**Hand-over after the customer visit: vacuum chamber for sample tests**

Materials laboratories want a cross-type vacuum chamber that bolts over a sample on a baseplate. It has three ports: two opposite each other at the sides and one on top. We expect to sell 30 a year. Buyers pay for a sound chamber; price comes second.

**Room**
- The sample fixture is 115 mm across and 65 mm high.
- The chamber's foot has a free circle of 190 mm. A cable tray 70 mm high rings it, 95 to 115 mm from the centre, and must not be touched.
- At most 225 mm high, 270 mm across the side ports and 4.5 kg, since one person lifts it off several times a week.

**What it meets**
- Baseplate: plain and flat, twelve M6 threads on a 158 mm circle.
- Top: flat window flange, 60 mm across, four M4 through holes on 52.5 mm, supplied with a loose 36 x 2 mm O-ring. The user needs a 25 mm clear view straight down to the sample.
- Right: pump with a KF40 inlet (ISO 2861 centring ring). Its claws need six M5 threads, 10 mm deep, on 62 mm.
- Left: gauge block with six M4 through holes on 62 mm, screwed from its own side. Its smooth flat seat, 40 to 54 mm across, lies at the bottom of an 11 mm recess. It has no groove or ring.

**Duty**
- Working pressure 1e-6 mbar; helium leak under 1e-9 mbar l/s; at least 20 l/s from sample space to pump.
- Bake at 130 °C. Vented with dry nitrogen, washed in detergent and water. No grease, zinc or brass inside.
- The pump weighs 5 kg, centred 80 mm beyond its port. A 400 N sideways knock on the top port must not bend anything.

**Maker**
A small vacuum workshop that turns, mills and TIG welds. No dies or moulds. Only its large lathe can cut grooves in a face.

---

## What the brief asks of the metal

Air presses on the hood with 0.1 N/mm² × π/4 × 142² = 1.6 kN. That is mild. The severe case is the knock: 400 N on the top port, 122 mm above the foot of whatever carries the ports, gives 49 Nm. The pump adds 50 N × 201.5 mm = 10 Nm about the chamber's centre line.

The baseplate and gauge block have no grooves, so those two seals belong to the chamber and must stay in it when it is lifted away.

## Getting the ports over the tray

| Choice | Other way, sized at the brief's limits | Decision |
|---|---|---|
| Where the ports sit | In the hood's wall. A 72 mm port above a 70 mm tray puts its axis at 106 mm or higher, so the hood must be about 127 mm high inside for a 65 mm fixture. It would pump better. | A low hood, 74 mm high inside, with a tube cross above it on a neck |
| Hood and foot | Turned from one bar, 172 × 82 mm: a 15 kg billet, mostly cut to chips | Ring, tube and disc, welded |
| Seals | Metal knife-edge seals need a matching edge on the baseplate and a new gasket at each opening | FKM O-rings, good for 150 °C |
| Base groove | Straight-sided: the ring can drop out when the hood is lifted | Dovetail |
| Left port | A flat flange cannot reach a seat 11 mm down a recess | A 53 mm spigot standing 12.5 mm out of its rim |

The cross's axis lies 113 mm above the baseplate. The larger side flange then clears the plate by 77 mm, and the cross tube clears the hood's top by 6.9 mm. The side flanges start 99.5 mm from the centre. The base screw heads reach only 84 mm, so a key can come straight down to ten of the twelve. The top port stands straight above the neck for the view, with 55 mm behind its flange for screws.

## The hood

The shell is 142 mm outside with a 3.5 mm wall. Pressure alone gives a hoop stress of 0.1 × 142 / (2 × 3.5) = 2 MPa. Mass decides against leaving the stock tube whole: 146 × 7 mm tube of this length weighs 1.65 kg against 0.81 kg, and would take the chamber to about 4.8 kg.

The top plate is 8 mm thick because of the knock. For a moment on a central hub, stress is about 3.7 M / (a t²). The neck's socket leaves 5 mm, so that is 3.7 × 48,800 / (71 × 25) = 100 MPa. A 6 mm plate would leave 3 mm and 280 MPa, against a yield of 170.

The base flange is 172 × 9 mm with a 128 mm bore, which passes the fixture. The shell stands on a shoulder in it, so air load goes through metal and the weld mainly seals.

## The neck, narrowest for gas and for load

The neck is 34 × 3 mm tube, bore 28 mm. With conductance as 12.1 d³ / (L + 4d/3), in cm, it passes 48 l/s and the pump's arm 44 l/s. In series that is about 23 l/s. A 25 mm bore would give 20, with nothing to spare.

The knock gives 48,800 / 2,084 mm³ = 23 MPa in the plain tube. Where neck and cross tube meet, the notch raises this; I estimate about 110 MPa, still to be tested. The cross tube's 3.2 mm wall is there for the bending round that opening.

## Welds that leave no crevice

Each socket joint has one unbroken weld on the vacuum side. A gap welded only from outside would trap air and wash water. This shapes the pieces:

- The base bore leaves a ledge 3.5 mm wide inside the shell for a fillet.
- The plate's bore is 33 mm, which bares 2.5 mm of the neck's end. The fillet there is 2.5 × 5 mm.
- Each port flange opens to its tube's bore in a cone, to let the torch in.

The torch cannot reach the two saddles from inside. Each branch is bevelled at 45° to a 0.5 mm land, melted through from outside over an argon purge. The cross tube's openings equal the branches' bores, so the melted root lies at the edge of the hole.

## Four different sealing faces

- **Base:** 137 × 3 mm ring in a groove 2.3 mm deep, 23 % squeeze. The rounded mouth is about 2.7 mm wide, narrower than the cord.
- **Left:** 43 × 2.5 mm ring, groove 1.9 mm deep, 24 % squeeze. The spigot's end is the metal stop, so a 1.5 mm gap stays between rim and gauge block. At 1.5 kN a screw, the 6 mm rim bends at 6 × 1,500 × 4.5 / (π × 53) × 6 / 6² = 41 MPa.
- **Top:** plain groove, 1.5 mm deep, for the window's 2 mm ring. It faces up, so the ring lies in place.
- **Right:** KF40 recess, 41.2 × 2.5 mm, with six M5 threads.

## Pieces for thirty a year

No die or mould is allowed, so all the metal comes from plate, bar and tube. All nine metal pieces are stainless steel 304L, which needs no coating and whose low carbon suits welding.

| Piece | Process | What it asks of the shape |
|---|---|---|
| Base flange | Ring laser-cut from plate, turned, drilled; face and groove turned after welding | 0.4 mm left on for the last cut |
| Shell | Turned inside and out from heavy tube | Lead-in at the foot, weld bevel at the top |
| Top plate | Laser-cut disc, turned both sides | A low cone that centres it in the shell |
| Neck, upright tube | Sawn, faced, saddle milled and bevelled | Both narrower than the cross tube |
| Cross tube | Sawn, faced, both openings milled in one set-up | Openings in line |
| Top and left flanges | Turned from bar, drilled; face and groove turned after welding | 0.4 mm left on |
| Right flange | Turned from bar, drilled, tapped | Weld kept 15 mm behind the face, which is not turned again |
| Two O-rings (FKM) | Bought | Stock bore and cord |

## Order of assembly

1. Locate upright and neck on a stepped mandrel through the cross tube, tack, draw the mandrel, purge and weld both saddles.
2. Push on the three port flanges, align their holes and weld through the bores.
3. Weld the shell to the base flange through its open top, then the top plate from inside through the base.
4. Seat the neck in the plate, align the cross and weld through the base.
5. On the large lathe, finish the base, top and left faces and cut their grooves.
6. Polish with the seal faces covered, wash and dry. Press in both rings and leak-test.

## Check against the brief

| Target | Verdict |
|---|---|
| Fixture 115 × 65 mm | Met: 128 mm bore, 74 mm high |
| 190 mm circle; 70 mm tray | Met: 172 mm; 77 mm at the lowest flange |
| 225 mm high, 270 mm across | Met: 201.7 mm before the base screws are tightened; 239.5 mm |
| 4.5 kg | Met: 3.93 kg |
| 25 mm view | Met: 28 mm in the neck |
| Four given interfaces | Met: base 12 × 6.6 mm holes on 158 mm; top 4 × 4.5 mm on 52.5 mm; left 6 × 4.5 mm on 62 mm, 53 mm spigot on the 54 mm seat; right KF40 recess, 6 × M5, 10 mm deep, on 62 mm |
| 20 l/s to the pump | At risk: about 23 l/s calculated from the neck's mouth, but the 9 mm gap above a full-height fixture passes only about 11.6 × π × 2.8 × 0.9 = 92 l/s into it, which leaves roughly 18. The shell must be made 15 mm longer, for roughly 21 l/s at 217 mm high and 4.1 kg, then tested |
| 1e-6 mbar; leak under 1e-9 mbar l/s | To be tested, the leak on every chamber |
| Bake at 130 °C | Met by our two rings' 150 °C limit; the buyer must say what the window's and pump's rings can stand |
| Air load and pump | Met while screwed down: in the plate's 5 mm, air gives 1.24 × 0.1 × 71² / 25 = 25 MPa and the pump 3.7 × 10,075 / (71 × 25) = 21 MPa, against a yield of 170, or about 130 at the bake |
| 400 N knock | To be tested at both ends of the neck, under vacuum and with the pump's load on |
| Rings stay in when opened | Dovetails in base and left port; to be tested |
| Dry nitrogen, washing; no grease, zinc or brass | Met: bare 304L and dry FKM |
| No dies or moulds; large lathe for grooves | Met |
| Price | Not costed |

I accept these weak spots, except the tipping, the resistance to pumping, which needs the longer shell, and the neck's strength, which stays open until the knock test:

- The neck limits strength and causes nearly half of the resistance to pumping.
- Unbolted, the chamber tips under the pump: 50 N × 115 mm against 39 N × 79 mm, as its own centre of mass lies 7 mm towards the pump. It must be screwed down first. Since it is unscrewed several times a week, it must not be released for use with a pump until a stand, clear of the tray, carries the pump.
- The base ring stands 0.7 mm proud, so the chamber may be set down only on a clean surface.
- Two base screws lie under the cross tube, with about 74 mm above their heads, and need a short key.
- The saddle roots depend on a good purge.
- Air seeping through the FKM limits the final pressure.

design.py (build123d, millimetres) builds the pieces and their assembly, and ends with product, the parts list, where each made piece names the folder of its shop programs. Its other words: joins: how the copies of a body hold; order: each copy with the way it comes from, and how far; stands: false if it is held, hung or bolted down; mounted: what a wall, door or bench holds; carries: the load of its use; yearly: how many are made in a year; spec: the ratings, loads, sizes and flows of such a product; fills: oil, gas, sand, potting or vacuum in a vessel, not drawn.

FILE: design.py
"""Cross-type vacuum chamber: a hood on a bolted base under a three-port tube cross, TIG welded in 304L."""
from math import cos, radians, sin, sqrt, tan

from build123d import *


STEEL = "stainless steel 304L"
EDGE = 0.4  # chamfer on the rims, and lead-in of the weld sockets
BREAK = 0.25  # chamfer on bolt holes and on the hood's edge
PLAY = 0.4  # on the diameter of each weld socket: takes tube 0.5% over size (ISO 1127 D4)
ROOT = 0.5  # the land that a 45 degree weld bevel leaves, which the first pass melts through
DOVETAIL, DOVETAIL_R = 60, 0.15  # flanks and corners of the grooves that keep their ring

# Base flange: clearance holes (ISO 273) for M6 socket screws (ISO 4762)
BASE_D, BASE_T = 172, 9
BASE_CIRCLE, BASE_HOLES, BASE_HOLE_D = 158, 12, 6.6
BASE_BORE, BASE_SOCKET = 128, 3  # leaves a ledge for the fillet weld inside the shell
BASE_RING, BASE_CORD = 137, 3  # bore and cord of the FKM O-ring
BASE_GROOVE = (BASE_RING + BASE_CORD, 2.5, 2.3)  # mean diameter, mouth, depth: 23% squeeze, 79% fill

# Hood
SHELL_D, SHELL_L = 142, 68.5
SHELL_WALL = 3.5
PLATE_T, PLATE_SOCKET = 8, 3
PILOT_D, PILOT_H = SHELL_D - 2 * ROOT - PLAY, 0.5  # a cone that centres the plate in the shell's bevel

# Cross: each reach runs from its middle to the face that the tube enters
CROSS_D, CROSS_REACH = 48.3, 99.5  # DN40 tube (ISO 1127)
UPRIGHT_D, UPRIGHT_REACH = 40, 79
NECK_D, NECK_REACH = 34, 31
CROSS_WALL = 3.2  # bears the bending round the neck's opening
UPRIGHT_WALL, NECK_WALL = 2, 3
UPRIGHT_BORE, NECK_BORE = UPRIGHT_D - 2 * UPRIGHT_WALL, NECK_D - 2 * NECK_WALL
PLATE_BORE = NECK_D - 2 * ROOT  # bares the neck's end, so that its weld takes the whole wall
THROAT = 4  # a cone of 1 in 4 opens each port flange to its tube's bore, for the torch

# Top flange: M4 clearance holes (ISO 273), groove for the mate's 36 x 2 O-ring
TOP_D, TOP_T, TOP_BORE = 60, 9, 34
TOP_CIRCLE, TOP_HOLES, PORT_HOLE_D = 52.5, 4, 4.5
TOP_GROOVE_D, TOP_GROOVE_W, TOP_GROOVE_DEPTH = 37, 2.7, 1.5  # 24% squeeze, 76% fill
TOP_SOCKET = 2

SIDE_CIRCLE, SIDE_HOLES = 62, 6

# Left flange: the spigot's end seals on a flat face and is the ring's metal stop
# Its M4 socket screws (ISO 4762) go in from the mate's side, with nuts behind the rim
LEFT_D, LEFT_RIM, LEFT_T, SPIGOT_D = 69, 6, 18.5, 53
LEFT_BORE, LEFT_SOCKET = 38, 2  # the shallow socket leaves the rim's root solid for the screws' pull
LEFT_RING, LEFT_CORD = 43, 2.5  # bore and cord of the FKM O-ring
LEFT_GROOVE = (LEFT_RING + LEFT_CORD, 2.1, 1.9)  # mean diameter, mouth, depth: 24% squeeze, 81% fill

# Right flange: a KF40 bulkhead port for an ISO 2861 centring ring
RIGHT_D, RIGHT_T = 72, 22
TAP_D, TAP_PITCH, TAP_DEPTH = 5, 0.8, 10  # M5 from its face
KF_RECESS_D, KF_RECESS_DEPTH, KF_BORE = 41.2, 2.5, 40
RIGHT_SOCKET = 7  # keeps the weld 9 from recess and threads

# Tube ends, from the middle of the cross
LEFT_END = CROSS_REACH + LEFT_SOCKET
RIGHT_END = CROSS_REACH + RIGHT_SOCKET
UPRIGHT_END = UPRIGHT_REACH + TOP_SOCKET
NECK_END = NECK_REACH + PLATE_SOCKET

# Heights, before the base screws are tightened
BASE_Z = BASE_CORD - BASE_GROOVE[2]
SHELL_Z = BASE_Z + BASE_T - BASE_SOCKET
PLATE_Z = SHELL_Z + SHELL_L - PILOT_H
CROSS_Z = PLATE_Z + PLATE_T + NECK_REACH
TOP_Z = CROSS_Z + UPRIGHT_REACH
LEFT_RING_X = -CROSS_REACH - LEFT_T + LEFT_GROOVE[2] - LEFT_CORD / 2

UP = (Align.CENTER, Align.CENTER, Align.MIN)


def rims(part, d):
    """The circular edges of diameter d, lowest first."""
    return part.edges().filter_by(GeomType.CIRCLE).filter_by(lambda e: abs(2 * e.radius - d) < 0.01).sort_by(Axis.Z)


def weld_socket(tube_d, wall, depth, bore):
    """What a port flange loses from its back: the tube's socket, its lead-in, and the throat beyond it."""
    r, inner = (tube_d + PLAY) / 2, tube_d / 2 - wall
    with BuildPart() as socket:
        Cylinder(r, depth, align=UP)
        Cone(r + EDGE, r, EDGE, align=UP)
        with Locations((0, 0, depth)):
            Cone(inner, bore / 2, THROAT * (inner - bore / 2), align=UP)
    return socket.part


def dovetail(d, mouth, depth):
    """What a face at z = 0 loses for a groove whose mouth is narrower than its O-ring."""
    floor = mouth + 2 * depth / tan(radians(DOVETAIL))
    with BuildPart() as groove:
        with BuildSketch(Plane.XZ) as section:
            with Locations((d / 2, 0)):
                Trapezoid(floor, depth, DOVETAIL, align=(Align.CENTER, Align.MAX))
                Rectangle(floor, depth, align=(Align.CENTER, Align.MIN))
            fillet(section.vertices(), DOVETAIL_R)
        revolve(axis=Axis.Z)
    return groove.part


def saddle_root(bore, out=0):
    """Points round the root of a saddle under the cross tube's axis; out carries them down the bevel."""
    r = bore / 2 + ROOT
    return [((r + out) * cos(a), (r + out) * sin(a), -sqrt((CROSS_D / 2) ** 2 - (r * sin(a)) ** 2) - out)
            for a in map(radians, range(0, 360, 5))]


def branch(d, bore, end):
    """A tube, square at z = -end, whose saddle fits the cross tube on the X axis and is bevelled all round."""
    wall = (d - bore) / 2
    with BuildLine() as bevel:
        for out in (-wall, wall):
            Spline(*saddle_root(bore, out), periodic=True)
    with BuildPart() as tube:
        with BuildSketch():
            Circle(d / 2)
            Circle(bore / 2, mode=Mode.SUBTRACT)
        extrude(amount=-end)
        split(bisect_by=Face.make_surface_from_curves(*bevel.edges()), keep=Keep.TOP)
        with BuildSketch(Plane.YZ):
            Circle(CROSS_D / 2)
        extrude(amount=d, both=True, mode=Mode.SUBTRACT)
    return tube.part


def make_base_flange():
    with BuildPart() as flange:
        Cylinder(BASE_D / 2, BASE_T, align=UP)
        with Locations((0, 0, BASE_T)):
            CounterBoreHole(BASE_BORE / 2, (SHELL_D + PLAY) / 2, BASE_SOCKET)
        with Locations(Plane.XY.offset(BASE_T), -Plane.XY), PolarLocations(BASE_CIRCLE / 2, BASE_HOLES):
            CounterSinkHole(BASE_HOLE_D / 2, BASE_HOLE_D / 2 + BREAK, counter_sink_angle=90)
        with Locations(-Plane.XY):
            add(dovetail(*BASE_GROOVE), mode=Mode.SUBTRACT)
        chamfer([*rims(flange, BASE_D), rims(flange, SHELL_D + PLAY)[-1]], EDGE)
    return flange.part


def make_shell():
    bore = SHELL_D - 2 * SHELL_WALL
    with BuildPart() as shell:
        Cylinder(SHELL_D / 2, SHELL_L, align=UP)
        Hole(bore / 2)
        chamfer(rims(shell, bore)[-1], SHELL_WALL - ROOT)  # weld bevel, open to the inside
        chamfer(rims(shell, SHELL_D)[0], EDGE)
    return shell.part


def make_top_plate():
    with BuildPart() as plate:
        Cone(PILOT_D / 2 - PILOT_H, PILOT_D / 2, PILOT_H, align=UP)
        with Locations((0, 0, PILOT_H)):
            Cylinder(SHELL_D / 2, PLATE_T - PILOT_H, align=UP)
        with Locations((0, 0, PLATE_T)):
            CounterBoreHole(PLATE_BORE / 2, (NECK_D + PLAY) / 2, PLATE_SOCKET)
        chamfer(rims(plate, NECK_D + PLAY)[-1], EDGE)
        chamfer(rims(plate, SHELL_D)[-1], BREAK)
    return plate.part


def make_neck():
    return branch(NECK_D, NECK_BORE, NECK_END)


def make_upright_tube():
    return branch(UPRIGHT_D, UPRIGHT_BORE, UPRIGHT_END)


def make_cross_tube():
    with BuildPart() as tube:
        with BuildSketch(Plane.YZ.offset(-LEFT_END)):
            Circle(CROSS_D / 2)
            Circle(CROSS_D / 2 - CROSS_WALL, mode=Mode.SUBTRACT)
        extrude(amount=LEFT_END + RIGHT_END)
        for bore, way in ((UPRIGHT_BORE, 1), (NECK_BORE, -1)):  # an opening for each branch
            with BuildSketch():
                Circle(bore / 2)
            extrude(amount=way * CROSS_D, mode=Mode.SUBTRACT)
    return tube.part


def make_top_flange():
    with BuildPart() as flange:
        Cylinder(TOP_D / 2, TOP_T, align=UP)
        Hole(TOP_BORE / 2)
        add(weld_socket(UPRIGHT_D, UPRIGHT_WALL, TOP_SOCKET, TOP_BORE), mode=Mode.SUBTRACT)
        with BuildSketch(Plane.XY.offset(TOP_T)):
            Circle(TOP_GROOVE_D / 2 + TOP_GROOVE_W)
            Circle(TOP_GROOVE_D / 2, mode=Mode.SUBTRACT)
        extrude(amount=-TOP_GROOVE_DEPTH, mode=Mode.SUBTRACT)
        with Locations((0, 0, TOP_T)), PolarLocations(TOP_CIRCLE / 2, TOP_HOLES):
            CounterSinkHole(PORT_HOLE_D / 2, PORT_HOLE_D / 2 + BREAK, counter_sink_angle=90)
        chamfer(rims(flange, TOP_D), EDGE)
    return flange.part


def make_left_flange():
    with BuildPart() as flange:
        Cylinder(LEFT_D / 2, LEFT_RIM, align=UP)
        Cylinder(SPIGOT_D / 2, LEFT_T, align=UP)
        with Locations((0, 0, LEFT_T)):
            Hole(LEFT_BORE / 2)
            add(dovetail(*LEFT_GROOVE), mode=Mode.SUBTRACT)
        add(weld_socket(CROSS_D, CROSS_WALL, LEFT_SOCKET, LEFT_BORE), mode=Mode.SUBTRACT)
        with Locations(-Plane.XY), PolarLocations(SIDE_CIRCLE / 2, SIDE_HOLES):
            CounterSinkHole(PORT_HOLE_D / 2, PORT_HOLE_D / 2 + BREAK, counter_sink_angle=90)
        chamfer([*rims(flange, LEFT_D), rims(flange, SPIGOT_D)[-1]], EDGE)
    return flange.part


def make_right_flange():
    with BuildPart() as flange:
        Cylinder(RIGHT_D / 2, RIGHT_T, align=UP)
        with Locations((0, 0, RIGHT_T)):
            CounterBoreHole(KF_BORE / 2, KF_RECESS_D / 2, KF_RECESS_DEPTH)
            with PolarLocations(SIDE_CIRCLE / 2, SIDE_HOLES):  # the core holes run through to the back
                CounterBoreHole((TAP_D - TAP_PITCH) / 2, TAP_D / 2, TAP_DEPTH)
        add(weld_socket(CROSS_D, CROSS_WALL, RIGHT_SOCKET, KF_BORE), mode=Mode.SUBTRACT)
        chamfer(rims(flange, RIGHT_D), EDGE)
    return flange.part


def o_ring(bore, cord):
    with BuildPart() as ring:
        Torus((bore + cord) / 2, cord / 2)
    return ring.part


def make_o_ring():
    return o_ring(BASE_RING, BASE_CORD)


def make_left_o_ring():
    return o_ring(LEFT_RING, LEFT_CORD)


if __name__ == "__main__":
    assembly = Compound(children=[
        Location((0, 0, BASE_Z)) * make_base_flange(),  # Base flange-1
        Location((0, 0, SHELL_Z)) * make_shell(),  # Shell-1
        Location((0, 0, PLATE_Z)) * make_top_plate(),  # Top plate-1
        Location((0, 0, CROSS_Z)) * make_neck(),  # Neck-1
        Location((0, 0, CROSS_Z)) * make_cross_tube(),  # Cross tube-1
        Location((0, 0, CROSS_Z), (180, 0, 0)) * make_upright_tube(),  # Upright tube-1
        Location((0, 0, TOP_Z)) * make_top_flange(),  # Top flange-1
        Location((-CROSS_REACH, 0, CROSS_Z), (0, -90, 0)) * make_left_flange(),  # Left flange-1
        Location((CROSS_REACH, 0, CROSS_Z), (0, 90, 0)) * make_right_flange(),  # Right flange-1
        Location((0, 0, BASE_CORD / 2)) * make_o_ring(),  # O-ring-1
        Location((LEFT_RING_X, 0, CROSS_Z), (0, 90, 0)) * make_left_o_ring(),  # Left O-ring-1
    ])

BASE_FACE = [0, 0, BASE_Z]
TOP_FACE = [0, 0, TOP_Z + TOP_T]
LEFT_FACE = [-CROSS_REACH - LEFT_T, 0, CROSS_Z]
RIGHT_FACE = [CROSS_REACH + RIGHT_T, 0, CROSS_Z]
PUMP_WEIGHT, PUMP_REACH = 50, 80  # a small turbo pump on the right port
POLISHED = {"material": STEEL, "finish": "polished stainless steel"}
TURNED = {"material": STEEL, "finish": "stainless steel"}
FKM = {"material": "rubber FKM", "finish": "black rubber"}
PIECES = {
    "Base flange": {"folder": "base_flange", **POLISHED},
    "Shell": {"folder": "shell", **POLISHED},
    "Top plate": {"folder": "top_plate", **POLISHED},
    "Neck": {"folder": "neck", **POLISHED},
    "Cross tube": {"folder": "cross_tube", **POLISHED},
    "Upright tube": {"folder": "upright_tube", **POLISHED},
    "Top flange": {"folder": "top_flange", **TURNED},
    "Left flange": {"folder": "left_flange", **TURNED},
    "Right flange": {"folder": "right_flange", **TURNED},
    "O-ring": {"bought": f"ORING {BASE_RING}x{BASE_CORD}", **FKM},
    "Left O-ring": {"bought": f"ORING {LEFT_RING}x{LEFT_CORD}", **FKM},
}

product = {
    "name": "Cross-type vacuum chamber",
    "yearly": 30,
    "pieces": PIECES,
    "joins": [
        # TIG welds, with ER308L in bevels and fillets; the weld metal is left undrawn
        # Saddles: the root is melted through to the bore over an argon purge, then the bevel is filled and blended
        ["Upright tube-1", "Cross tube-1", "weld"],
        ["Neck-1", "Cross tube-1", "weld"],
        # Flanges and hood: one unbroken weld on the vacuum side
        ["Top flange-1", "Upright tube-1", "weld"],
        ["Left flange-1", "Cross tube-1", "weld"],
        ["Right flange-1", "Cross tube-1", "weld"],
        ["Shell-1", "Base flange-1", "weld"],
        ["Top plate-1", "Shell-1", "weld"],  # from inside, right through; the root is dressed flush and leaves no seam
        ["Neck-1", "Top plate-1", "weld"],  # a 2.5 x 5 fillet over the neck's whole end and the plate's bore
        # The rings are pushed in past the lips of their dovetails
        ["O-ring-1", "Base flange-1", "snap"],
        ["Left O-ring-1", "Left flange-1", "snap"],
    ],
    "order": [
        {"put": ["Base flange-1"]},
        {"put": ["Shell-1"], "from": [0, 0, 1], "travel": 20},
        {"put": ["Top plate-1"], "from": [0, 0, 1], "travel": 20},
        # Upright and neck are tacked on one stepped mandrel through both openings, which is drawn before welding
        {"group": "cross", "steps": [
            {"put": ["Cross tube-1"]},
            {"put": ["Upright tube-1"], "from": [0, 0, 1], "travel": 30},
            {"put": ["Neck-1"], "from": [0, 0, -1], "travel": 30},
            {"put": ["Top flange-1"], "from": [0, 0, 1], "travel": 20},
            {"put": ["Left flange-1"], "from": [-1, 0, 0], "travel": 30},
            {"put": ["Right flange-1"], "from": [1, 0, 0], "travel": 30},
        ]},
        {"put": ["@cross"], "from": [0, 0, 1], "travel": 30},
        # Base, top and left seal faces are turned on the weldment; it is then polished, electropolished and cleaned
        {"put": ["O-ring-1"], "from": [0, 0, -1], "travel": 20},
        {"put": ["Left O-ring-1"], "from": [-1, 0, 0], "travel": 20},
    ],
    "stands": False,
    "mounted": ["Base flange-1"],  # screwed to the user's baseplate before anything is hung on a port
    "fills": [{"in": "Shell-1", "of": "vacuum", "litres": 1.5}],
    "carries": [{"on": ["Right flange-1"], "newtons": PUMP_WEIGHT}],
    "spec": {
        "mates": [  # left, top and base are the user's own bolt patterns
            ["Right flange-1", "KF40 port", RIGHT_FACE, [1, 0, 0]],
            ["Left flange-1", f"PCD {SIDE_CIRCLE}", [-CROSS_REACH - LEFT_RIM, 0, CROSS_Z], [-1, 0, 0]],
            ["Top flange-1", f"PCD {TOP_CIRCLE}", TOP_FACE, [0, 0, 1]],
            ["Base flange-1", f"PCD {BASE_CIRCLE}", BASE_FACE, [0, 0, -1]],
        ],
        "vacuum": [f"{name}-1" for name in PIECES],
        "mbar": 1e-8,
        "bake_c": 150,
        "range_c": [-20, 150],
        "meets": ["air", "N2"],
        "loads": [
            {"in": "Shell-1", "bar": -1},
            {"on": "Top flange-1", "newtons": 400, "way": [0, 1, 0], "at": TOP_FACE},  # a knock
            {"on": "Right flange-1", "newtons": PUMP_WEIGHT, "way": [0, 0, -1], "at": [RIGHT_FACE[0] + PUMP_REACH, 0, CROSS_Z]},
        ],
        "flows": [{"of": "vacuum", "bar": -1, "in": [0, 0, SHELL_Z], "out": port, "bore": NECK_BORE}
                  for port in ([RIGHT_END, 0, CROSS_Z], [-LEFT_END, 0, CROSS_Z], [0, 0, TOP_Z + TOP_SOCKET])],
        "size": [RIGHT_FACE[0] - LEFT_FACE[0], BASE_D, TOP_FACE[2]],
        "grams": 3930,
    },
}
